Subject: Undriven wheel block for our bridge crane kits

Hello,

We sell kits for top-running overhead cranes and need our own undriven wheel block. Each bridge runs on four wheels, two of them undriven, and we build about 200 bridges a year, so 400 blocks.

Each wheel carries up to 14 tonnes in light duty, plus a tenth of that sideways when the bridge skews. Travel is up to 35 m/min. Please justify the tread loading to FEM 1.001. Bearings should last 10,000 running hours at full wheel load with the bridge tracking straight. The halls are dusty, at -10 to 50 °C.

The rail head is 85 to 90 mm wide. The block bolts to the upright end face of our carriage with ten M20 bolts. The lowest row is 66 mm above the rail top, and there are four rows 107 mm apart. Every row has a bolt 135 mm either side of the rail's centreline; the top row has two more, 45 mm either side.

The block leads the carriage, so it must push debris off the rail and keep the bridge on the rail if a flange breaks. It also meets the runway's end stops, whose faces cover 150 to 300 mm above the rail top, with up to 35 kN. From carriage face to foremost point we have 550 mm.

Runways are never quite to gauge. Fitters must be able to shift the wheel at least 4 mm either way on site. They must also be able to grease it in place, and change a worn wheel without unbolting the block from the carriage. Our hoist limits the whole block to 120 kg.

We are aiming at a making cost of about €750. We have an ordinary crane works with welding, bending, machining, gear cutting, plate cutting and painting, and we buy from foundries, forges, moulders, heat treaters and bearing stockists.

Regards,
Purchasing, crane kits

---

Fourteen tonnes is 137 kN. I rate the block a step higher, at 157 kN on the wheel, 15.7 kN sideways at the flange, 40 kN on the buffer and 40 m/min, and size everything for those.

**How big a wheel the rail and the hoist allow**

The tread's contact with the rail sets the smallest wheel, and the 120 kg limit argues against a larger one. For a 250 tread in hardened 42CrMo4 I estimate 168 kN by FEM 1.001 in light duty. That is 8.5 N/mm² for steel above 1000 N/mm², times 0.94 for the speed and 1.12 for light duty, over 250 × 75 mm; the 75 is the flat of an 85 head if its corners are rounded by 5 mm. The 8.5 also presumes a rail of at least 700 N/mm², which the buyer has yet to confirm. A 200 tread would carry 168 × 200/250 = 134 kN, less than the 137 kN asked. A 315 tread adds about 7 kg in the web and 4.5 kg in rim and flanges, which takes the block to the hoist's limit before the frame grows to suit. So the tread is 250, with 280 flanges.

The groove is 102 wide at the tread, which gives a rail head of 85 to 90 between 17 and 12 mm of total play. At 40 m/min the wheel turns at 40/(π × 0.25) = 51 rpm.

**A frame that lets the wheel out**

The wheel hangs ahead of the carriage, its axle 215 mm from the joint face. The frame could be four plates welded into a box, but that means four seams of 369 mm, or 1.5 m of weld per block, before anything is attached. The cost aim decides for rolled hollow section, 304.8 × 203.2 × 9.5, sawn to length.

Its wall is too thin and too far out to carry a bearing. With only wall and pad under it, the housing would be supported about 98 mm from the wheel's middle plane while the load acts at 81.5 mm, and the 16 mm offset would twist the wall. Walls 25 mm thick all round would cure that but add about 25 kg, which uses up the mass allowance. Two 15.88 mm cheeks inside the walls add about 10 kg. They cover 76.2 to 92.1 mm from the middle plane, so the bearing's centre falls within them even when the gauge is shifted. A 4 mm pad outside each wall gives a face to machine without thinning the wall.

For the wheel change, closed bores would mean pulling bearings off the axle in a dusty hall. Instead I cut away the box's lower front corner and open each 165 seat toward it with a mouth 166 wide. The wheel, axle, bearings and housings come out as one sealed set. About 178° of each seat remains, and the upward wheel load falls 48° inside its nearer end. Each seat bears 78.5 kN over 144 × 27.4 mm, about 20 N/mm².

The wheel reaches through a window in the box's rail face, and side thrust strains the window's corners most. With corners of 10 mm radius I estimate a local peak of 340 N/mm² at 15.7 kN, and 340 × 13.7/15.7 = 297 at the brief's 13.7. Crane practice asks for 1.5 against yield, so S355 would allow only 237. The box is therefore S460, which allows 460/1.5 = 307, and the corners have a radius of 40, which still clears the flanges by 13 mm, or by 8.5 with the wheel fully shifted. The part of the peak that a corner causes falls about with the root of its radius, so it is halved. Even if that part is only a quarter of the 340, the peak comes down to 340 × 0.875 = 298.

The base plate is 20 mm thick and carries the ten-bolt pattern. Its lower edge is flush with the box, so there is no room for a fillet weld there and the box gets an 8 mm weld groove instead. The box is of a normalised grade, which stands stress relief; the other frame parts are S355. They are welded and stress-relieved, then the joint face and both seats are machined in one clamping, which holds the axle parallel to the carriage face.

**Carrying the axle and shifting it**

Each bearing sees 78.5 kN. Full side thrust acts about 131 mm from the axle over a bearing spacing of 163 mm and adds 12.6 kN to one of them, 91 kN in all. A deep-groove bearing of the same 80 × 140 is rated near 70 kN and would last about 400 hours even at the brief's own load and speed. The spherical roller bearing 22216 is rated 236 kN: (236/78.5)^(10/3) = 39 million turns, or 12,800 hours at 51 rpm. It also lets the axle bend without loading the roller ends.

The axle is tempered 42CrMo4, 80 in the bearings and 85 in the hub. At the hub's edge, where it is 80 thick, 91 kN × 43.5 mm gives 79 N/mm². An idler carries no torque, so the hub needs no key. At the loosest fit, 0.07 mm, the pressure is about 42 N/mm² and the grip 42 × π × 85 × 72 × 0.1 = 81 kN, five times the side thrust. The hub stands against the axle's collar on one side and a C45 spacer on the other. Both are 100 across, so they also serve as seal tracks.

For the gauge I could slot the carriage joint, but then the joint that carries the wheel load would have to be slackened. Instead each bearing's outer ring slides in its housing and is stopped by shims, 3.5 and 1 mm, against a circlip. Moving both shims across shifts the wheel 4.5 mm.

One ductile iron housing serves both sides. Its six screw holes are symmetrical, so it can be turned over; one hole then lies over the cut-away corner and stays empty. The end screws of the remaining five are diametrically opposite, so thrust along the axle falls on the line between them. At 49 Nm each M10 holds about 49/(0.17 × 0.010) = 29 kN, more than the whole side thrust.

NBR lip seals keep out dust and suit the temperature range. A nipple on each barrel sits in the open corner, where a grease gun reaches it. Pressed sheet covers close the outer ends.

**Leading along the rail**

A 9.53 mm sweep plate closes the front. Its notch is 114 wide and clears the rail top by 11 mm and a 90 head by 12 mm a side. The prongs reach 22 mm below the rail top, 7 mm deeper than the flanges, and are meant to hold the bridge if a flange breaks. Slots let the notch follow the wheel by 4.5 mm. Washers bridge them: 29 kN over 120 mm² is 240 N/mm² beside a centred slot.

Behind it a 12.7 mm diaphragm takes the bought rubber buffer, 100 across and centred 215 mm above the rail top, within the stops. It is 100 high; one of 160 would make the block 558.5 mm long, past the limit. The cheeks run up to prop the diaphragm between the sweep screws.

**Making 400**

The wheel is sand cast. Turned from 280 bar it would start at 65 kg and lose more than half as chips, and forging dies are hard to pay back at this number. The housing is cast too, 800 a year from one pattern. Axle and spacer are turned and ground; flat parts are cut from plate. Bearings, seals, circlips, shims, nipples, buffer and screws are bought.

**Putting it together**

The pads are welded onto the box, the cheeks and diaphragm into it, and the box to the base; then the frame is relieved, machined and painted. Each housing gets its seal and bearing. The wheel is pressed to the axle's collar, the spacer shrunk on, and each housing pushed on by the bearing's inner ring. Circlips and shims follow. The set goes into the seats and is screwed down, end float is measured and corrected, then grease, covers and nipples go in. The sweep plate and buffer come last.

**Check against the brief**

- Wheel load, 137 kN: tread met by estimate, 168 kN in light duty only, on a 700 N/mm² rail. Frame to be tested. I estimate 75 N/mm² in walls and cheeks and 250 at the screw holes beside the seats, both at 157 kN; at the brief's 137 kN the holes see 250 × 137/157 = 218, a margin of 1.6 against yield. Skew adds 13.7 × 131/163 = 11 kN to one bearing: 250 × 79.5/78.5 = 253 leaves 1.4, short of 1.5. Cheeks and pads, still S355, must become S460, which gives 1.8.
- Side thrust, 13.7 kN: not shown together with the wheel load, to be worked out and tested before release. The window's corners see 298 N/mm² at the full 15.7 kN and 298 × 13.7/15.7 = 260 at the brief's 13.7, margins of 1.5 and 1.8 against the box's yield of 460. That is the thrust alone: 307 − 260 leaves 47 for the wheel load, which puts up to 75 × 137/157 = 65 in the walls. If the corners pass 307, the box needs a thicker wall. The test has to load these corners, because if the frame gives way here, the bridge can drop.
- Speed, 35 m/min: met, rated at 40.
- Bearing life, 10,000 hours tracking straight: met by calculation, 12,800. Hours spent skewing cost more life and are not counted.
- Dust and -10 to 50 °C: seals chosen for it, to be tested.
- Rail head, 85 to 90 mm: met, the groove is 102. Bolt pattern: met, four rows 107 apart from 66 above the rail top, holes 135 either side and two more at 45 in the top row.
- Debris and broken flange: notch and prongs provided, to be tested. Against 13.7 kN at the prongs, 245 mm below the screws' middle, the four screws need a friction of at least 13.7 × 245/(4 × 29 × 91) = 0.32, so the plate may slip in its slots. Its hold there must be calculated first.
- End stops, 35 kN: buffer position met; strength to be tested. I estimate 150 N/mm² in the diaphragm at 40 kN.
- Length, 550 mm: met, 498.5.
- Gauge, 4 mm either way: met, 4.5. Each setting uses up two covers, and the sweep plate must be centred again.
- Greasing in place: met, by a nipple on each barrel.
- Wheel change on the carriage: met, but the buffer and sweep plate must come off first, and the set leaves downward and forward, so the carriage must be jacked about 100 mm.
- Mass, 120 kg: met, 108.
- Cost, €750: not costed; prices and shop hours must be added up before release. The rolled section, the shared housing, the cast wheel and the bought parts serve it; the S460 in box, cheeks and pads works against it.

design.py (build123d, millimetres) builds the pieces and their assembly, and ends with product, the parts list, where each made piece names the folder of its shop programs. Its other words: bodies: what moves as one, the first standing still; joins: how the copies of a body hold; joints: a tree, each at 0 in the pose drawn; order: each copy with the way it comes from, and how far; show: about six seconds of the product at work; stands: false if it is held, hung or bolted down; mounted: what a wall, door or bench holds; part_of: the larger machine; carries: the load of its use; yearly: how many are made in a year; spec: the ratings, loads, sizes and flows of such a product; tolerances: datums, sizes and fits that matter, by piece.

FILE: design.py
"""Idler wheel block of an overhead crane, standing on its joint plate. The rail runs upright on the -x side."""
import math

from build123d import *

# Frame
BASE_L, BASE_W, BASE_T, BASE_R = 396, 340, 20, 10  # faced from 1 in plate after welding
BASE_HOLE, BASE_X, BASE_PITCH_X, BASE_PITCH_Y = 22, 41, 107, 90  # for M20 joint bolts
BOX_D, BOX_W, BOX_H, WALL, BOX_R = 304.8, 203.2, 369, 9.525, 20
FOOT_BEVEL = 8  # weld groove on the cheeks and on the rail face, where the base leaves no room for a fillet
AXLE_X, AXLE_Z = 100, 195  # from the box's rail face and its foot
CUT_X, CUT_Z, CUT_R = 136, 146, 8  # the corner that is cut away
WINDOW_W, WINDOW_Z, WINDOW_R = 160, 47, 40  # wide corners, where side thrust strains the box most
SEAT_D = 165  # H7
MOUTH_W, MOUTH_AT, MOUTH_L = 166, 8, 200  # opens each seat toward the cut-away corner, so that the wheel set leaves whole
PAD_D, PAD_T = 205, 4  # welded pad that widens each seat
CHEEK_T, CHEEK_H, CHEEK_X, CHEEK_Z = 15.88, 330, 148, 138  # 5/8 in plate inside each wall, in the bearing's plane
CHEEK_NOSE, CHEEK_CHIN, CHEEK_TOE, CHEEK_BACK = 26, 112, 60, 235  # its edges stand clear of the box's corners, for the torch
TONGUE_X = 172  # from here back the cheek props the diaphragm, between the sweep screws
PLATE_T = 9.53  # 3/8 in plate
DIAPHRAGM_T, DIAPHRAGM_X, WELD_GAP = 12.7, 143, 1.5  # 1/2 in plate; the gap takes the section's tolerance
SWEEP_REACH, SWEEP_R, NOTCH_W, NOTCH_L, NOTCH_R = 47, 3, 114, 33, 8
BUFFER_X, SWEEP_X, SWEEP_PITCH_X, SWEEP_PITCH_Y = 190, 158, 102, 150
SCREW_D, SCREW_HOLE, HEAD_D, HEAD_KEY = 10, 11, 16, 8  # ISO 4762 M10
HOUSING_SCREW_L = 40  # clamps lug, pad and wall to the cheek
SWEEP_SCREW_L = 30  # its tip shows under the diaphragm
WASHER_BORE, WASHER_D, WASHER_T = 10.5, 20, 2  # ISO 7089 M10, bridges the slot under each sweep screw

# Wheel and axle
TREAD_D, FLANGE_D, WHEEL_W = 250, 280, 135
GROOVE_W, FLANK_ANGLE, ROOT_R, WHEEL_EDGE = 102, 15, 6, 1.5  # for a rail head of 85 to 90
SIDE_STEP = 0.5  # the flanges' outer faces stand back from the rim's
RECESS_D, WEB_T, RIM_FILLET, HUB_FILLET, WHEEL_DRAFT = 215, 36, 16, 5, 5
WEB_HOLE, WEB_PCD, WHEEL_TURN = 16, 154, 62
HUB_D, HUB_W, HUB_BORE, HUB_GRIP = 120, 76, 85, 0.1  # an idler carries no torque, so it has no key
COLLAR_D, LEAD_L, LEAD_R = 100, 6, 47.5  # the seal lips run on collar and spacer
SEAT_END = HUB_W / 2 - 1  # the wheel seat ends inside the hub
AXLE_L, JOURNAL_GRIP = 212, 0.04  # journals p6, which also grip the spacer
SHOULDER_R, CENTRE_D, CHAMFER, HUB_CHAMFER = 1.2, 8, 1, 1.5

# Bearing stack, measured from the wheel's middle plane
BEARING_BORE, BEARING_OD, BEARING_B, BEARING_R, ROLLER_D, ROLLERS = 80, 140, 33, 2, 14.4, 19  # ISO 15, 22216
BEARING_AT = 65
BEARING_SEAT = BEARING_OD + 0.02  # H7: the outer rings slide when the gauge is set
BEARING_END, SPACER_L = BEARING_AT + BEARING_B, BEARING_AT - HUB_W / 2
SHIM_BORE, SHIM_OD, SHIM_THICK, SHIM_THIN = 110, 139.7, 3.5, 1  # DIN 988, 110 x 140
END_FLOAT = 0.3  # a side; thin shims are sold in steps of 0.1 to correct it
AXLE_CLIP_T, AXLE_GROOVE_D, AXLE_GROOVE_W = 2.5, 76.5, 2.65  # DIN 471, 80
AXLE_CLIP_AT = BEARING_END + 0.25  # room for the tolerances of hub, spacer and groove
BORE_CLIP_T, BORE_GROOVE_D, BORE_GROOVE_W = 4, 144, 4.15  # DIN 472, 140
SHIM_AT, GAUGE_SHIFT = BEARING_END + END_FLOAT, SHIM_THICK + SHIM_THIN
BORE_CLIP_AT = SHIM_AT + GAUGE_SHIFT
COVER_AT = BORE_CLIP_AT + BORE_CLIP_T
SEAL_OD, SEAL_W, SEAL_AT, SEAL_GRIP = 120, 12, 47, 0.3  # DIN 3760 A; case and lip grip by this much; surplus grease lifts the lip
SEAL_STOP_D, SEAL_STOP_T, SEAL_LEAD_L, SEAL_LEAD_ANGLE = 106, 2.5, 1.5, 20  # the seal is pressed against a shoulder

# Housing, measured outward from the face that bears on the pad
HOUSING_AT, HOUSING_TURN = BOX_W / 2 + PAD_T, -52.5
BARREL_L, BARREL_PLAY = 33, 0.04
TAIL_R, RELIEF_W, RELIEF_DEPTH = 70, 2, 0.5
LUG_D, LUG_T, LUG_SPAN, LUG_R, LUG_FILLET, RING_D, DRAFT = 210, 11, 225, 5, 10, 172, 2
NOSE_D, NOSE_H, NOSE_R = 160, 19.5, 1.5
BOLT_PCD, PAIR_STEP, PAIR_SPREAD = 185, 90, 22.5
POCKET_W, POCKET_DEPTH, POCKET_SPAN, POCKET_DRAFT, POCKET_R = 12, 5, 45, 3, 2
POCKET_ANGLES = (-PAIR_STEP / 2, PAIR_STEP / 2)
SEAL_FLOOR = SEAL_AT - HOUSING_AT
HOUSING_BACK = SEAL_FLOOR - SEAL_STOP_T
BORE_FLOOR = SEAL_FLOOR + SEAL_W + 0.3  # leaves the bearing room to follow the shims
NIPPLE_D, NIPPLE_THREAD, NIPPLE_AT, NIPPLE_SPOT, NIPPLE_SEAT = 10, 5.5, -9.5, 14, 81.5  # DIN 71412 B, M10x1
DUCT_D, DUCT_W, DUCT_DEPTH, DUCT_AT = 25, 20, 2, -30  # from the nipple to the bearing's grease groove
BOLT_ANGLES = [pair * PAIR_STEP + side * PAIR_SPREAD / 2 for pair in (-1, 0, 1) for side in (-1, 1)]
SCREW_ANGLES = [HOUSING_TURN + a for a in BOLT_ANGLES[1:]]  # the first hole lies over the cut-away corner
MOUTH_ANGLE = SCREW_ANGLES[-1] + 90  # square to the line through the end screws

# Blind cover and buffer
COVER_T, COVER_GRIP, COVER_RIM, COVER_BEND = 1.21, 0.1, 12, 2.5  # the rim is ground to its press fit and set in anaerobic sealant
BOSS_FOOT_D, BOSS_TOP_D, BOSS_H = 110, 84, 14
BUFFER_D, STUD_D, STUD_L = 100, 12, 30  # the stud's tip shows under the diaphragm
BUFFER_H, BUFFER_R, BUFFER_PLATE, STUD_HOLE = 100, 8, 4, 13.5

LOW = (Align.CENTER, Align.CENTER, Align.MIN)
HIGH = (Align.CENTER, Align.CENTER, Align.MAX)


def polar(r, angle):
    return r * math.cos(math.radians(angle)), r * math.sin(math.radians(angle))


def tan(angle):
    return math.tan(math.radians(angle))


def corners(sketch, *points):
    """The sketch's vertices nearest to these points."""
    return [sketch.vertices().sort_by_distance(p)[0] for p in points]


def base_holes():
    grid = [(i, j) for i in range(4) for j in range(4) if i == 3 or j in (0, 3)]
    return [(BASE_X + i * BASE_PITCH_X, (j - 1.5) * BASE_PITCH_Y) for i, j in grid]


def sweep_holes():
    return [(SWEEP_X + i * SWEEP_PITCH_X, j * SWEEP_PITCH_Y / 2) for i in (0, 1) for j in (-1, 1)]


def seat_holes():
    return [polar(BOLT_PCD / 2, a) for a in SCREW_ANGLES]


def make_base_plate():
    with BuildPart() as plate:
        with BuildSketch():
            RectangleRounded(BASE_L, BASE_W, BASE_R, align=(Align.MIN, Align.CENTER))
            with Locations(*base_holes()):
                Circle(BASE_HOLE / 2, mode=Mode.SUBTRACT)
        extrude(amount=BASE_T)
    return plate.part


def seat(stock=0):
    """The room of a barrel and its way out, about the axle."""
    with BuildSketch() as room:
        Circle(SEAT_D / 2 - stock)
        with Locations(polar(MOUTH_AT + MOUTH_L / 2, MOUTH_ANGLE)):
            SlotCenterToCenter(MOUTH_L, MOUTH_W - 2 * stock, rotation=MOUTH_ANGLE)
    return room.sketch


def make_box():
    with BuildPart() as box:
        with BuildSketch():
            with Locations((BOX_D / 2, 0)):
                RectangleRounded(BOX_D, BOX_W, BOX_R)
                RectangleRounded(BOX_D - 2 * WALL, BOX_W - 2 * WALL, BOX_R - WALL, mode=Mode.SUBTRACT)
        extrude(amount=BOX_H)
        with BuildSketch(Plane.XZ) as side:
            Polygon((0, 0), (BOX_D, 0), (BOX_D, BOX_H), (CUT_X, BOX_H), (CUT_X, CUT_Z), (0, CUT_Z), align=None)
            fillet(corners(side, (CUT_X, BOX_H)), CUT_R)
            chamfer(corners(side, (0, 0)), FOOT_BEVEL)
            with Locations((AXLE_X, AXLE_Z)):
                add(seat(), mode=Mode.SUBTRACT)
                with Locations(*seat_holes()):
                    Circle(SCREW_HOLE / 2, mode=Mode.SUBTRACT)
        extrude(amount=BOX_W, both=True, mode=Mode.INTERSECT)
        with BuildSketch(Plane.YZ):  # the wheel's window
            with Locations((0, WINDOW_Z)):
                RectangleRounded(WINDOW_W, BOX_H, WINDOW_R, align=(Align.CENTER, Align.MIN))
        extrude(amount=BOX_R, mode=Mode.SUBTRACT)
    return box.part


def pad_outline(stock=0):
    with BuildSketch() as outline:
        Circle(PAD_D / 2)
        add(seat(stock), mode=Mode.SUBTRACT)
        with Locations((CUT_X - AXLE_X, CUT_Z - AXLE_Z)):
            Rectangle(PAD_D, PAD_D, align=(Align.MAX, Align.MIN), mode=Mode.SUBTRACT)
        with Locations((BOX_R - AXLE_X, 0)):  # ends where the box's corner begins
            Rectangle(PAD_D, PAD_D, align=(Align.MAX, Align.CENTER), mode=Mode.SUBTRACT)
    return outline.sketch


def make_seat_pad():
    with BuildPart() as pad:
        extrude(pad_outline(), PAD_T)
        with Locations(*seat_holes()):
            Cylinder(SCREW_HOLE / 2, PAD_T, align=LOW, mode=Mode.SUBTRACT)
    return pad.part


def make_far_seat_pad():
    return mirror(make_seat_pad(), Plane.XY)


def cheek_outline(stock=0):
    top = BOX_H - DIAPHRAGM_T
    with BuildSketch() as outline:
        with Locations((-AXLE_X, -AXLE_Z)):
            Polygon((CHEEK_TOE, 0), (CHEEK_BACK, 0), (CHEEK_BACK, top), (TONGUE_X, top), (TONGUE_X, CHEEK_H), (CHEEK_X, CHEEK_H),
                    (CHEEK_X, CHEEK_Z), (CHEEK_NOSE, CHEEK_Z), (CHEEK_NOSE, CHEEK_CHIN), align=None)
        add(seat(stock), mode=Mode.SUBTRACT)
    return outline.sketch


def make_cheek():
    with BuildPart() as cheek:
        extrude(cheek_outline(), CHEEK_T)
        with BuildSketch(Plane.YZ):
            Polygon((-AXLE_Z, 0), (FOOT_BEVEL - AXLE_Z, 0), (-AXLE_Z, FOOT_BEVEL), align=None)
        extrude(amount=CHEEK_BACK, both=True, mode=Mode.SUBTRACT)
        with Locations(*seat_holes()):
            Cylinder(SCREW_D / 2, CHEEK_T, align=LOW, mode=Mode.SUBTRACT)
    return cheek.part


def make_far_cheek():
    return mirror(make_cheek(), Plane.XY)


def make_diaphragm():
    with BuildPart() as plate:
        with BuildSketch() as flat:
            with Locations((DIAPHRAGM_X, 0)):
                Rectangle(BOX_D - WALL - DIAPHRAGM_X, BOX_W - 2 * (WALL + WELD_GAP), align=(Align.MIN, Align.CENTER))
            fillet(flat.vertices().group_by(Axis.X)[-1], BOX_R)
            with Locations(*sweep_holes()):
                Circle(SCREW_D / 2, mode=Mode.SUBTRACT)
            with Locations((BUFFER_X, 0)):  # tapped for the buffer's stud
                Circle(STUD_D / 2, mode=Mode.SUBTRACT)
        extrude(amount=DIAPHRAGM_T)
    return plate.part


def make_sweep_plate():
    with BuildPart() as plate:
        with BuildSketch() as flat:
            with Locations((-SWEEP_REACH, 0)):
                Rectangle(SWEEP_REACH + BOX_D, BOX_W, align=(Align.MIN, Align.CENTER))
                Rectangle(NOTCH_L, NOTCH_W, align=(Align.MIN, Align.CENTER), mode=Mode.SUBTRACT)
            fillet(flat.vertices().group_by(Axis.X)[2], BOX_R)
            fillet(flat.vertices().group_by(Axis.X)[1], NOTCH_R)
            fillet(flat.vertices().group_by(Axis.X)[0], SWEEP_R)
            with Locations(*sweep_holes()):  # slots let the notch follow the wheel when the gauge is set
                SlotCenterToCenter(2 * GAUGE_SHIFT, SCREW_HOLE, rotation=90, mode=Mode.SUBTRACT)
            with Locations((BUFFER_X, 0)):
                SlotCenterToCenter(2 * GAUGE_SHIFT, STUD_HOLE, rotation=90, mode=Mode.SUBTRACT)
        extrude(amount=PLATE_T)
    return plate.part


def wheel_recess():
    """Half the wheel's cast recess, from the hub's face to the rim's."""
    hub, rim = (HUB_D / 2, HUB_W / 2), (RECESS_D / 2, WHEEL_W / 2)
    return [hub, (hub[0] + (hub[1] - WEB_T / 2) * tan(WHEEL_DRAFT), WEB_T / 2),
            (rim[0] - (rim[1] - WEB_T / 2) * tan(WHEEL_DRAFT), WEB_T / 2), rim]


def make_wheel():
    bore, tread, top, side = HUB_BORE / 2, TREAD_D / 2, FLANGE_D / 2, WHEEL_W / 2
    recess, root = wheel_recess(), (tread, GROOVE_W / 2)
    crest = (top, GROOVE_W / 2 + (top - tread) * tan(FLANK_ANGLE))
    lip, step = (top, side - SIDE_STEP), [(tread + SIDE_STEP, side - SIDE_STEP), (tread, side)]
    with BuildPart() as wheel:
        with BuildSketch(Plane.XZ) as half:
            Polygon((bore, 0), (tread, 0), root, crest, lip, *step, *recess[::-1], (bore, HUB_W / 2), align=None)
            fillet(corners(half, recess[1]), HUB_FILLET)
            fillet(corners(half, recess[2]), RIM_FILLET)
            fillet(corners(half, root), ROOT_R)
            fillet(corners(half, crest, lip), WHEEL_EDGE)
            chamfer(corners(half, (bore, HUB_W / 2)), HUB_CHAMFER)
            mirror(about=Plane.XZ)
        revolve(axis=Axis.Z)
        with PolarLocations(WEB_PCD / 2, 2, start_angle=90):  # lifting holes
            Cylinder(WEB_HOLE / 2, WHEEL_W, mode=Mode.SUBTRACT)
    return wheel.part


def make_axle():
    seat, journal, collar = (HUB_BORE + HUB_GRIP) / 2, (BEARING_BORE + JOURNAL_GRIP) / 2, COLLAR_D / 2
    end, hub, centre = AXLE_L / 2, HUB_W / 2, CENTRE_D / 2
    with BuildPart() as axle:
        with BuildSketch(Plane.XZ) as half:
            Polygon((0, centre / tan(30) - end), (centre, -end), (journal, -end), (journal, -BEARING_AT), (LEAD_R, -BEARING_AT),
                    (collar, LEAD_L - BEARING_AT), (collar, -hub), (seat, -hub), (seat, SEAT_END), (journal, SEAT_END),
                    (journal, end), (centre, end), (0, end - centre / tan(30)), align=None)
            chamfer(corners(half, (journal, -end), (journal, end), (seat, SEAT_END)), CHAMFER)
            fillet(corners(half, (journal, -BEARING_AT), (seat, -hub), (journal, SEAT_END)), SHOULDER_R)
            with Locations(*[(AXLE_GROOVE_D / 2, s * (AXLE_CLIP_AT + AXLE_GROOVE_W / 2)) for s in (-1, 1)]):
                Rectangle(journal, AXLE_GROOVE_W, align=(Align.MIN, Align.CENTER), mode=Mode.SUBTRACT)
        revolve(axis=Axis.Z)
    return axle.part


def make_spacer():
    bore, collar = BEARING_BORE / 2, COLLAR_D / 2
    with BuildPart() as spacer:
        with BuildSketch(Plane.XZ) as half:
            Polygon((bore, 0), (collar, 0), (collar, SPACER_L - LEAD_L), (LEAD_R, SPACER_L), (bore, SPACER_L), align=None)
            chamfer(half.vertices().group_by(Axis.X)[0], CHAMFER)
        revolve(axis=Axis.Z)
    return spacer.part


def lug_outline():
    """The housing's flange: a ring with a lug round most of it."""
    with BuildSketch() as outline:
        Circle(LUG_D / 2)
        Polygon((0, 0), polar(2 * LUG_D, LUG_SPAN / 2), polar(2 * LUG_D, -LUG_SPAN / 2), align=None, mode=Mode.SUBTRACT)
        Circle(RING_D / 2)
        ends = (LUG_SPAN / 2, -LUG_SPAN / 2)
        fillet(corners(outline, *[polar(LUG_D / 2, a) for a in ends]), LUG_R)
        fillet(corners(outline, *[polar(RING_D / 2, a) for a in ends]), LUG_FILLET)
    return outline.sketch


def lug_pocket(above=0):
    """The room of one cast pocket, about +x, carried on above the lug's face."""
    arc = Edge.make_circle(BOLT_PCD / 2, start_angle=-POCKET_SPAN / 2, end_angle=POCKET_SPAN / 2)
    with BuildPart() as pocket:
        with BuildSketch(Plane.XY.offset(LUG_T + above)):
            SlotArc(arc, POCKET_W + 2 * above * tan(POCKET_DRAFT))
        extrude(amount=-POCKET_DEPTH - above, taper=POCKET_DRAFT)
        fillet(pocket.faces().sort_by(Axis.Z)[0].edges(), POCKET_R)
    return pocket.part


def make_housing():
    barrel, bore, nose = (SEAT_D - BARREL_PLAY) / 2, BEARING_SEAT / 2, NOSE_D / 2
    relief = [(barrel, -RELIEF_W), (barrel - RELIEF_DEPTH, -RELIEF_W), (barrel - RELIEF_DEPTH, 0)]
    seal, stop = SEAL_OD / 2, SEAL_STOP_D / 2
    lead = [(seal, BORE_FLOOR - SEAL_LEAD_L), (seal + SEAL_LEAD_L * tan(SEAL_LEAD_ANGLE), BORE_FLOOR)]
    pocket = lug_pocket()
    with BuildPart() as housing:
        extrude(lug_outline(), LUG_T, taper=DRAFT)
        with BuildSketch(Plane.XZ) as half:
            Polygon((0, HOUSING_BACK), (TAIL_R, HOUSING_BACK), (barrel, -BARREL_L), *relief, (barrel, LUG_T), (nose, LUG_T),
                    (nose, NOSE_H), (0, NOSE_H), align=None)
            fillet(corners(half, (nose, NOSE_H), (nose, LUG_T)), NOSE_R)
        revolve(axis=Axis.Z)
        with BuildSketch(Plane.XZ):
            Polygon((0, HOUSING_BACK), (stop, HOUSING_BACK), (stop, SEAL_FLOOR), (seal, SEAL_FLOOR), *lead,
                    (bore, BORE_FLOOR), (bore, NOSE_H - CHAMFER), (bore + CHAMFER, NOSE_H), (0, NOSE_H), align=None)
            with Locations((0, COVER_AT - HOUSING_AT)):
                Rectangle(BORE_GROOVE_D / 2, BORE_GROOVE_W, align=(Align.MIN, Align.MAX))
        revolve(axis=Axis.Z, mode=Mode.SUBTRACT)
        with Locations(*[Rot(0, 0, a) for a in POCKET_ANGLES]):
            add(pocket, mode=Mode.SUBTRACT)
        with Locations(*[polar(BOLT_PCD / 2, a) for a in BOLT_ANGLES]):
            Cylinder(SCREW_HOLE / 2, LUG_T, align=LOW, mode=Mode.SUBTRACT)
        with Locations((DUCT_D / 2 - bore - DUCT_DEPTH, 0, DUCT_AT)):
            Cylinder(DUCT_D / 2, DUCT_W, align=LOW, mode=Mode.SUBTRACT)
        with Locations(Plane((-NIPPLE_SEAT, 0, NIPPLE_AT), z_dir=(-1, 0, 0))):
            Cylinder(NIPPLE_SPOT / 2, NIPPLE_D, align=LOW, mode=Mode.SUBTRACT)
            Cylinder(NIPPLE_D / 2, barrel - bore, align=HIGH, mode=Mode.SUBTRACT)
    return housing.part


def cover_inside(rim_d=BEARING_SEAT + COVER_GRIP):
    """The cover's outward face in section, closed over the top: boss, flat ring and rim."""
    rim = rim_d / 2 - COVER_T
    line = [(0, COVER_T + BOSS_H), (BOSS_TOP_D / 2, COVER_T + BOSS_H), (BOSS_FOOT_D / 2, COVER_T), (rim, COVER_T)]
    with BuildSketch() as room:
        Polygon(*line, (rim, 4 * BOSS_H), (0, 4 * BOSS_H), align=None)
        fillet(corners(room, line[1]), COVER_BEND + COVER_T)
        fillet(corners(room, *line[2:]), COVER_BEND)
    return room.sketch


def make_cover():
    with BuildPart() as cover:
        with BuildSketch(Plane.XZ):
            add(cover_inside())
            offset(amount=COVER_T)
            add(cover_inside(), mode=Mode.SUBTRACT)
            Polygon((0, 0), (BEARING_OD, 0), (BEARING_OD, COVER_RIM), (BOSS_FOOT_D / 2, COVER_RIM), (BOSS_FOOT_D / 2, 2 * BOSS_H), (0, 2 * BOSS_H),
                    align=None, mode=Mode.INTERSECT)
        revolve(axis=Axis.Z)
    return cover.part


# Bought parts
ROLLER_CIRCLE, RACE_PLAY = (BEARING_BORE + BEARING_OD) / 4, 0.03
RACE_R = math.hypot(ROLLER_CIRCLE + ROLLER_D / 2, 0.44 * BEARING_B)


def make_bearing_outer_ring():
    with BuildPart() as ring:
        Cylinder(BEARING_OD / 2, BEARING_B, align=LOW)
        chamfer(ring.edges().filter_by(GeomType.CIRCLE), BEARING_R)
        with Locations((0, 0, BEARING_B / 2)):
            Sphere(RACE_R + RACE_PLAY, mode=Mode.SUBTRACT)
            Torus(BEARING_OD / 2, 0.04 * BEARING_B, mode=Mode.SUBTRACT)  # grease groove
            Cylinder(1, BEARING_OD, rotation=(0, 90, 0), mode=Mode.SUBTRACT)  # and its holes
    return ring.part


def make_bearing_inner_ring():
    # Rollers and cage are drawn as one with the ring
    with BuildPart() as ring:
        with Locations((0, 0, 0.27 * BEARING_B), (0, 0, 0.73 * BEARING_B)):
            with PolarLocations(ROLLER_CIRCLE, ROLLERS):
                Cylinder(ROLLER_D / 2, 0.36 * BEARING_B)
        with Locations((0, 0, BEARING_B / 2)):
            Cylinder(ROLLER_CIRCLE + 0.15 * ROLLER_D, 0.14 * BEARING_B)  # guide ring and cage
            Sphere(RACE_R, mode=Mode.INTERSECT)
        Cylinder(ROLLER_CIRCLE - 0.4 * ROLLER_D, BEARING_B, align=LOW)
        Cylinder(BEARING_BORE / 2, BEARING_B, align=LOW, mode=Mode.SUBTRACT)
        chamfer(ring.edges(Select.LAST).filter_by(GeomType.CIRCLE), BEARING_R)
    return ring.part


def make_shaft_seal():
    r, room = (COLLAR_D - SEAL_GRIP) / 2, (SEAL_OD - COLLAR_D) / 2 + SEAL_GRIP
    case = [(0.93, 0), (1, 0.1), (1, 0.9), (0.93, 1), (0.76, 1), (0.72, 0.95), (0.72, 0.28)]
    lip = [(0.3, 0.28), (0.25, 0.42), (0.3, 0.56), (0.3, 0.76), (0.36, 0.8), (0.36, 0.88), (0.3, 0.95), (0.23, 0.95), (0, 0.72), (0.205, 0.28), (0.22, 0)]
    with BuildPart() as seal:
        with BuildSketch(Plane.XZ):
            Polygon(*[(r + a * room, b * SEAL_W) for a, b in case], *[(r + a * SEAL_W, b * SEAL_W) for a, b in lip], align=None)
            with Locations((r + 0.34 * SEAL_W, 0.66 * SEAL_W)):
                Circle(0.07 * SEAL_W)  # garter spring
        revolve(axis=Axis.Z)
    return seal.part


def make_axle_circlip(width=7.4, lug=8.6, gap=9.3, hole=3):
    floor = AXLE_GROOVE_D / 2
    with BuildPart() as clip:
        with BuildSketch():
            with Locations((0, 0.2 * width)):
                Circle(floor + 0.8 * width)
            Rectangle(gap + 4 * hole, floor + lug, align=(Align.CENTER, Align.MAX))
            Circle(floor + lug, mode=Mode.INTERSECT)
            Circle(floor, mode=Mode.SUBTRACT)
            Rectangle(gap, 2 * floor, align=(Align.CENTER, Align.MAX), mode=Mode.SUBTRACT)
            with Locations(*[(s * (gap / 2 + hole), -floor - lug / 2) for s in (-1, 1)]):
                Circle(hole / 2, mode=Mode.SUBTRACT)
        extrude(amount=AXLE_CLIP_T)
    return clip.part


def make_bore_circlip(width=10.7, lug=12, gap=16, hole=4):
    floor = BORE_GROOVE_D / 2
    with BuildPart() as clip:
        with BuildSketch():
            Circle(floor)
            with Locations((0, -0.2 * width)):
                Circle(floor - 0.8 * width, mode=Mode.SUBTRACT)
            with Locations((0, -floor)):
                Rectangle(gap + 4 * hole, 2 * lug)
            Circle(floor, mode=Mode.INTERSECT)
            Rectangle(gap, 2 * floor, align=(Align.CENTER, Align.MAX), mode=Mode.SUBTRACT)
            with Locations(*[(s * (gap / 2 + hole), lug - floor - hole) for s in (-1, 1)]):
                Circle(hole / 2, mode=Mode.SUBTRACT)
        extrude(amount=BORE_CLIP_T)
    return clip.part


def make_shim(thickness):
    with BuildPart() as shim:
        Cylinder(SHIM_OD / 2, thickness, align=LOW)
        Cylinder(SHIM_BORE / 2, thickness, align=LOW, mode=Mode.SUBTRACT)
    return shim.part


def make_thick_shim():
    return make_shim(SHIM_THICK)


def make_thin_shim():
    return make_shim(SHIM_THIN)


def make_grease_nipple(flats=11, body=8, knee=4.5):
    head = Plane((0, 0, knee), x_dir=(1, 0, -1), z_dir=(0, -1, 0))
    with BuildPart() as nipple:
        Cylinder(NIPPLE_D / 2, NIPPLE_THREAD, align=HIGH)
        with BuildSketch():
            RegularPolygon(flats / 2, 6, major_radius=False, rotation=30)
        extrude(amount=body)
        with BuildSketch(head):
            Polygon((0, 0), (3, 0), (3, 6), (2.45, 7.4), (2.45, 8.8), (3.25, 9.8), (3.25, 10.9), (1.6, 13.5), (0, 13.5), align=None)
        revolve(axis=Axis((0, 0, knee), (1, 0, 1)))
        with Locations((0, 0, knee)):
            Cylinder(1.25, NIPPLE_THREAD + knee, align=HIGH, mode=Mode.SUBTRACT)
    return nipple.part


def make_screw(length):
    with BuildPart() as screw:
        Cylinder(HEAD_D / 2, SCREW_D, align=LOW)
        chamfer(screw.edges().sort_by(Axis.Z)[-1], 0.9)
        Cylinder(SCREW_D / 2, length, align=HIGH)
        chamfer(screw.edges().sort_by(Axis.Z)[0], 0.6)
        with BuildSketch(Plane.XY.offset(SCREW_D)):
            RegularPolygon(HEAD_KEY / 2, 6, major_radius=False)
        extrude(amount=-5.5, mode=Mode.SUBTRACT)
    return screw.part


def make_sweep_washer():
    with BuildPart() as washer:
        Cylinder(WASHER_D / 2, WASHER_T, align=LOW)
        Cylinder(WASHER_BORE / 2, WASHER_T, align=LOW, mode=Mode.SUBTRACT)
    return washer.part


def make_buffer_plate():
    with BuildPart() as plate:
        Cylinder(BUFFER_D / 2, BUFFER_PLATE, align=LOW)
        Cylinder(STUD_D / 2, STUD_L, align=HIGH)
        chamfer(plate.edges().sort_by(Axis.Z)[0], CHAMFER)
    return plate.part


def make_buffer_body():
    with BuildPart() as body:
        with Locations((0, 0, BUFFER_PLATE)):
            Cylinder(BUFFER_D / 2, BUFFER_H - BUFFER_PLATE, align=LOW)
        fillet(body.edges().sort_by(Axis.Z)[-1], BUFFER_R)
    return body.part


BOX_TOP, CHEEK_AT = BASE_T + BOX_H, BOX_W / 2 - WALL - CHEEK_T
CENTRE = (AXLE_X, 0, BASE_T + AXLE_Z)

if __name__ == "__main__":
    hub = Location(CENTRE, (90, 0, 0))
    wheel = hub * Rot(0, 0, WHEEL_TURN)
    faces = [Rot(0, 0, 0), Rot(180, 0, 0)]
    sides = [hub * Rot(0, 0, HOUSING_TURN) * face for face in faces]
    top = Pos(0, 0, BOX_TOP + PLATE_T)
    housing, cover, seal, nipple = make_housing(), make_cover(), make_shaft_seal(), make_grease_nipple()
    outer_ring, inner_ring, thick_shim, thin_shim = make_bearing_outer_ring(), make_bearing_inner_ring(), make_thick_shim(), make_thin_shim()
    axle_clip, bore_clip = make_axle_circlip(), make_bore_circlip()
    housing_screw, sweep_screw, sweep_washer = make_screw(HOUSING_SCREW_L), make_screw(SWEEP_SCREW_L), make_sweep_washer()
    assembly = Compound(children=[
        Pos(0, 0, 0) * make_base_plate(),  # Base plate-1
        Pos(0, 0, BASE_T) * make_box(),  # Box-1
        hub * Pos(0, 0, BOX_W / 2) * make_seat_pad(),  # Seat pad-1
        hub * Pos(0, 0, -BOX_W / 2) * make_far_seat_pad(),  # Far seat pad-1
        hub * Pos(0, 0, CHEEK_AT) * make_cheek(),  # Cheek-1
        hub * Pos(0, 0, -CHEEK_AT) * make_far_cheek(),  # Far cheek-1
        Pos(0, 0, BOX_TOP - DIAPHRAGM_T) * make_diaphragm(),  # Diaphragm-1
        Pos(0, 0, BOX_TOP) * make_sweep_plate(),  # Sweep plate-1
        *[top * Pos(x, y) * sweep_washer for x, y in sweep_holes()],  # Sweep washer
        *[top * Pos(x, y, WASHER_T) * sweep_screw for x, y in sweep_holes()],  # Sweep screw, thread lock
        top * Pos(BUFFER_X, 0) * make_buffer_plate(),  # Buffer plate-1
        top * Pos(BUFFER_X, 0) * make_buffer_body(),  # Buffer body-1
        wheel * make_wheel(),  # Wheel-1
        wheel * make_axle(),  # Axle-1
        wheel * Pos(0, 0, HUB_W / 2) * make_spacer(),  # Spacer-1
        *[side * Pos(0, 0, HOUSING_AT) * housing for side in sides],  # Housing
        *[side * Pos(0, 0, SEAL_AT + SEAL_W) * Rot(180, 0, 0) * seal for side in sides],  # Shaft seal
        *[side * Pos(0, 0, BEARING_AT) * outer_ring for side in sides],  # Bearing outer ring
        *[side * Pos(0, 0, BEARING_AT) * inner_ring for side in sides],  # Bearing inner ring
        *[side * Pos(0, 0, AXLE_CLIP_AT) * axle_clip for side in sides],  # Axle circlip
        *[side * Pos(0, 0, SHIM_AT) * thin_shim for side in sides],  # Thin shim
        *[side * Pos(0, 0, SHIM_AT + SHIM_THIN) * thick_shim for side in sides],  # Thick shim
        *[side * Pos(0, 0, BORE_CLIP_AT) * bore_clip for side in sides],  # Bore circlip
        *[side * Pos(0, 0, COVER_AT) * cover for side in sides],  # Cover
        *[side * Pos(-NIPPLE_SEAT, 0, HOUSING_AT + NIPPLE_AT) * Rot(0, -90, 0) * nipple for side in sides],  # Grease nipple
        *[hub * Pos(x, y) * face * Pos(0, 0, HOUSING_AT + LUG_T) * housing_screw for face in faces for x, y in seat_holes()],  # Housing screw, thread lock
    ])

FRAME = {"material": "structural steel S355", "finish": "#f26a1b paint"}
BEARING = {"bought": "spherical roller bearing 22216 C3, 80 x 140 x 33, 236 kN", "material": "bearing steel 100Cr6", "finish": "ground steel"}
BUFFER = {"bought": "crane buffer 100 x 100, rubber on a steel plate, stud M12 x 30 with thread lock"}
CIRCLIP = {"material": "spring steel", "finish": "blackened spring steel"}
OUTWARD = {1: [0, -1, 0], 2: [0, 1, 0]}
UP = [0, 0, 1]
PADS, CHEEKS = ("Seat pad", "Far seat pad"), ("Cheek", "Far cheek")
SEAT_FIT = {"size": "H7", "position": 0.05, "ra": 3.2}
WHEEL_LOAD, ON_FLANGE = 157000, [AXLE_X - TREAD_D / 2 - ROOT_R, GROOVE_W / 2 + ROOT_R * tan(FLANK_ANGLE), CENTRE[2]]

product = {
    "name": "Crane wheel block",
    "yearly": 400,
    "part_of": "overhead crane",
    "pieces": {
        "Base plate": {"folder": "base_plate", **FRAME},
        "Box": {"folder": "box", **FRAME, "material": "structural steel S460"},  # normalised, for the stress relief
        "Seat pad": {"folder": "seat_pad", **FRAME},
        "Far seat pad": {"folder": "far_seat_pad", **FRAME},
        "Cheek": {"folder": "cheek", **FRAME},
        "Far cheek": {"folder": "far_cheek", **FRAME},
        "Diaphragm": {"folder": "diaphragm", **FRAME},
        "Sweep plate": {"folder": "sweep_plate", **FRAME},
        "Wheel": {"folder": "wheel", "material": "alloy steel 42CrMo4", "finish": "bright steel"},  # cast, quenched and tempered to 300 to 340 HB
        "Axle": {"folder": "axle", "material": "alloy steel 42CrMo4", "finish": "ground steel"},
        "Spacer": {"folder": "spacer", "material": "steel C45", "finish": "ground steel"},
        "Housing": {"folder": "housing", "material": "ductile iron", "finish": "#d8336f paint"},
        "Cover": {"folder": "cover", "material": "steel DC01", "finish": "black paint"},
        "Thick shim": {"bought": "support ring 110 x 140 x 3.5, spring steel, DIN 988", "material": "spring steel", "finish": "ground steel", "grams": 160},
        "Thin shim": {"bought": "shim ring 110 x 140 x 1, steel, DIN 988", "material": "steel", "finish": "bright steel", "grams": 46},
        "Bearing outer ring": {**BEARING, "grams": 840},
        "Bearing inner ring": {**BEARING, "grams": 1260},
        "Shaft seal": {"bought": "rotary shaft seal 100 x 120 x 12, type A, nbr", "material": "rubber", "finish": "black rubber", "grams": 91},
        "Axle circlip": {"bought": "shaft circlip DIN 471 80 x 2.5, groove 76.5 x 2.65", **CIRCLIP, "grams": 28},
        "Bore circlip": {"bought": "bore circlip DIN 472 140 x 4, groove 144 x 4.15", **CIRCLIP, "grams": 112},
        "Grease nipple": {"bought": "grease nipple M10x1, DIN 71412 B, 45 degrees", "material": "brass", "finish": "brass", "grams": 10,
                          "threads": [{"male": True, "d": NIPPLE_D, "pitch": 1, "from": [0, 0, -NIPPLE_THREAD], "to": [0, 0, 0]}]},
        "Housing screw, thread lock": {"bought": f"ISO4762 M10x{HOUSING_SCREW_L}", "finish": "#cdb56a zinc"},  # class 8.8, 49 Nm
        "Sweep screw, thread lock": {"bought": f"ISO4762 M10x{SWEEP_SCREW_L}", "finish": "#cdb56a zinc"},
        "Sweep washer": {"bought": "ISO7089 M10", "finish": "#cdb56a zinc"},  # 200 HV
        "Buffer plate": {**BUFFER, "material": "steel", "finish": "black paint", "grams": 280,
                         "threads": [{"male": True, "d": STUD_D, "pitch": 1.75, "from": [0, 0, 0], "to": [0, 0, -STUD_L]}]},
        "Buffer body": {**BUFFER, "material": "rubber", "finish": "black rubber", "grams": 860},
    },
    "bodies": {"frame": ["Base plate-1"],
               "wheel": ["Wheel-1", "Axle-1", "Spacer-1", *[f"{name}-{n}" for name in ("Bearing inner ring", "Axle circlip") for n in OUTWARD]]},
    "joins": [
        # MAG. Fillets of 3 round the pads and 6 round the cheeks, laid while both ends of the box are open; of 6 under the diaphragm,
        # to cheeks and walls; of 8 round the box's foot. The grooves at the foot are filled, and the cheeks' capped by a fillet of 8.
        # Weld metal is not drawn
        *[["Box-1", f"{name}-1", "weld"] for name in ("Base plate", "Diaphragm", *PADS)],
        *[[f"{cheek}-1", name, "weld"] for cheek in CHEEKS for name in ("Box-1", "Base plate-1", "Diaphragm-1")],
        ["Wheel-1", "Axle-1", "press"],
        ["Spacer-1", "Axle-1", "press"],  # shrunk on at 120 C: it turns with the axle and is tight on it
        *[[f"Bearing inner ring-{n}", "Axle-1", "press"] for n in OUTWARD],
        *[[f"{name}-{n}", f"Housing-{n}", "press"] for name in ("Shaft seal", "Cover") for n in OUTWARD],
        ["Buffer body-1", "Buffer plate-1", "glue"],  # its maker vulcanises the rubber onto the plate
        *[[f"Axle circlip-{n}", "Axle-1", "snap"] for n in OUTWARD],
        *[[f"Bore circlip-{n}", f"Housing-{n}", "snap"] for n in OUTWARD],
    ],
    "joints": [{"name": "roll", "type": "hinge", "on": "frame", "moves": "wheel", "at": CENTRE, "axis": [0, 1, 0]}],
    "order": [
        {"put": ["Base plate-1"]},
        {"group": "box", "steps": [
            {"put": ["Box-1"]},
            *[{"put": [f"{pad}-1"], "from": way, "travel": 100} for pad, way in zip(PADS, OUTWARD.values())],
            {"put": [f"{cheek}-1" for cheek in CHEEKS], "from": UP, "travel": 380},
            {"put": ["Diaphragm-1"], "from": UP, "travel": 30}]},
        {"put": ["@box"], "from": UP, "travel": 30},
        *[{"group": f"housing {n}", "steps": [
            {"put": [f"Housing-{n}"]},
            {"put": [f"Shaft seal-{n}"], "from": way, "travel": 90},
            {"put": [f"Bearing outer ring-{n}", f"Bearing inner ring-{n}"], "from": way, "travel": 80}]} for n, way in OUTWARD.items()],
        {"group": "wheel set", "steps": [  # built on the press, which pushes on the inner rings and backs up the axle's other end
            {"put": ["Axle-1"]},
            {"put": ["Wheel-1"], "from": OUTWARD[1], "travel": 190},
            {"put": ["Spacer-1"], "from": OUTWARD[1], "travel": 80},
            *[{"put": [f"@housing {n}"], "from": way, "travel": 80} for n, way in OUTWARD.items()],
            *[{"put": [f"{name}-{n}"], "from": way, "travel": 50}
              for n, way in OUTWARD.items() for name in ("Axle circlip", "Thin shim", "Thick shim", "Bore circlip")]]},
        {"put": ["@wheel set"], "from": [polar(1, MOUTH_ANGLE)[0], 0, polar(1, MOUTH_ANGLE)[1]], "travel": 350},
        *[{"put": [f"Housing screw, thread lock-{5 * n - k}" for k in range(5)], "from": way, "travel": 90} for n, way in OUTWARD.items()],
        *[{"put": [f"Cover-{n}"], "from": way, "travel": 50} for n, way in OUTWARD.items()],  # once the end float is measured
        {"put": ["Grease nipple-1", "Grease nipple-2"], "from": [polar(-1, HOUSING_TURN)[0], 0, polar(-1, HOUSING_TURN)[1]], "travel": 150},
        {"put": ["Sweep plate-1"], "from": UP, "travel": 30},
        {"put": [f"Sweep washer-{n}" for n in (1, 2, 3, 4)], "from": UP, "travel": 30},
        {"put": [f"Sweep screw, thread lock-{n}" for n in (1, 2, 3, 4)], "from": UP, "travel": 50},
        {"put": ["Buffer plate-1", "Buffer body-1"], "from": UP, "travel": 50},
    ],
    "show": [{"move": {"roll": 540}, "seconds": 3.5}, {"move": {"roll": 0}, "seconds": 3}],
    "stands": False,
    "mounted": ["Base plate-1"],
    "carries": [{"on": ["Wheel-1"], "newtons": WHEEL_LOAD, "way": [1, 0, 0]}],
    "tolerances": {  # JS and js bands lie about the drawn sizes, which hold each fit's allowance
        "Base plate": {"general": "ISO 2768-mK", "datums": [[BOX_D / 2, 0, 0]],  # the seats' axis is parallel to this face within 0.1
                       "features": [{"at": [x + BASE_HOLE / 2, y, BASE_T / 2], "position": 0.4} for x, y in base_holes()]},
        "Box": {"general": "ISO 2768-mK", "features": [{"at": [AXLE_X + SEAT_D / 2, s * (BOX_W - WALL) / 2, AXLE_Z], **SEAT_FIT} for s in (-1, 1)]},
        **{pad: {"features": [{"at": [SEAT_D / 2, 0, s * PAD_T / 2], **SEAT_FIT}, {"at": [BOLT_PCD / 2, 0, s * PAD_T], "place": 0.05}]}
           for pad, s in zip(PADS, (1, -1))},
        **{cheek: {"features": [{"at": [SEAT_D / 2, 0, s * CHEEK_T / 2], **SEAT_FIT}]} for cheek, s in zip(CHEEKS, (1, -1))},
        "Housing": {"general": "ISO 2768-mK", "datums": [[BOLT_PCD / 2, 0, 0], [(SEAT_D - BARREL_PLAY) / 2, 0, -WALL]],
                    "features": [{"at": [BEARING_SEAT / 2, 0, -BEARING_B / 2], "size": "JS7", "position": 0.05, "ra": 1.6},
                                 {"at": [(SEAT_D - BARREL_PLAY) / 2, 0, -WALL], "size": "js7"},
                                 {"at": [SEAL_OD / 2, 0, SEAL_FLOOR + SEAL_W / 2], "size": "H8", "position": 0.1, "ra": 3.2},
                                 {"at": [(BEARING_SEAT + BORE_GROOVE_D) / 4, 0, COVER_AT - HOUSING_AT], "place": 0.1}]},
        "Axle": {"general": "ISO 2768-mK", "datums": [[LEAD_R, 0, -HUB_W / 2], [(HUB_BORE + HUB_GRIP) / 2, 0, 0]],
                 "features": [{"at": [(HUB_BORE + HUB_GRIP) / 2, 0, 0], "size": "js6", "ra": 0.8},
                              *[{"at": [(BEARING_BORE + JOURNAL_GRIP) / 2, 0, s * (BEARING_AT + BEARING_B / 2)], "size": "js6", "ra": 0.8} for s in (-1, 1)],
                              {"at": [COLLAR_D / 2, 0, -SEAL_AT], "size": "h11", "ra": 0.4},
                              {"at": [HUB_BORE / 2, 0, -BEARING_AT], "place": 0.05},
                              *[{"at": [(BEARING_BORE + AXLE_GROOVE_D) / 4, 0, s * (AXLE_CLIP_AT + AXLE_GROOVE_W)], "place": 0.1} for s in (-1, 1)]]},
        "Spacer": {"general": "ISO 2768-mK", "datums": [[HUB_BORE / 2, 0, 0], [BEARING_BORE / 2, 0, SPACER_L / 2]],
                   "features": [{"at": [BEARING_BORE / 2, 0, SPACER_L / 2], "size": "JS7", "ra": 1.6},
                                {"at": [COLLAR_D / 2, 0, SPACER_L / 2], "size": "h11", "position": 0.05, "ra": 0.4},
                                {"at": [HUB_BORE / 2, 0, SPACER_L], "place": 0.05}]},
        "Cover": {"features": [{"at": [(BEARING_SEAT + COVER_GRIP) / 2, 0, COVER_RIM - 1], "size": "js7"}]},
        "Wheel": {"general": "ISO 2768-mK", "datums": [[COLLAR_D / 2, 0, -HUB_W / 2], [HUB_BORE / 2, 0, 0]],
                  "features": [{"at": [HUB_BORE / 2, 0, 0], "size": "JS7"}, {"at": [TREAD_D / 2, 0, 0], "size": "h9", "position": 0.1},
                               {"at": [COLLAR_D / 2, 0, HUB_W / 2], "place": 0.1}]},
    },
    "spec": {
        "size": [SWEEP_REACH + BASE_L, BASE_W, BOX_TOP + PLATE_T + BUFFER_H], "grams": 108000, "rpm": 51, "celsius": [-20, 60],
        "loads": [{"on": "Wheel-1", "newtons": WHEEL_LOAD / 10, "way": [0, 1, 0], "at": ON_FLANGE},  # skew
                  {"on": "Buffer plate-1", "newtons": 40000, "way": [0, 0, -1]}],
        "mates": [["Base plate-1", f"holes {BASE_PITCH_X}"], ["Wheel-1", "crane rail head 85 to 90"],
                  ["Axle-1", "shaft seat 22216"], ["Housing-1", "housing seat 22216"], ["Housing-1", "M10x1"]],
    },
}
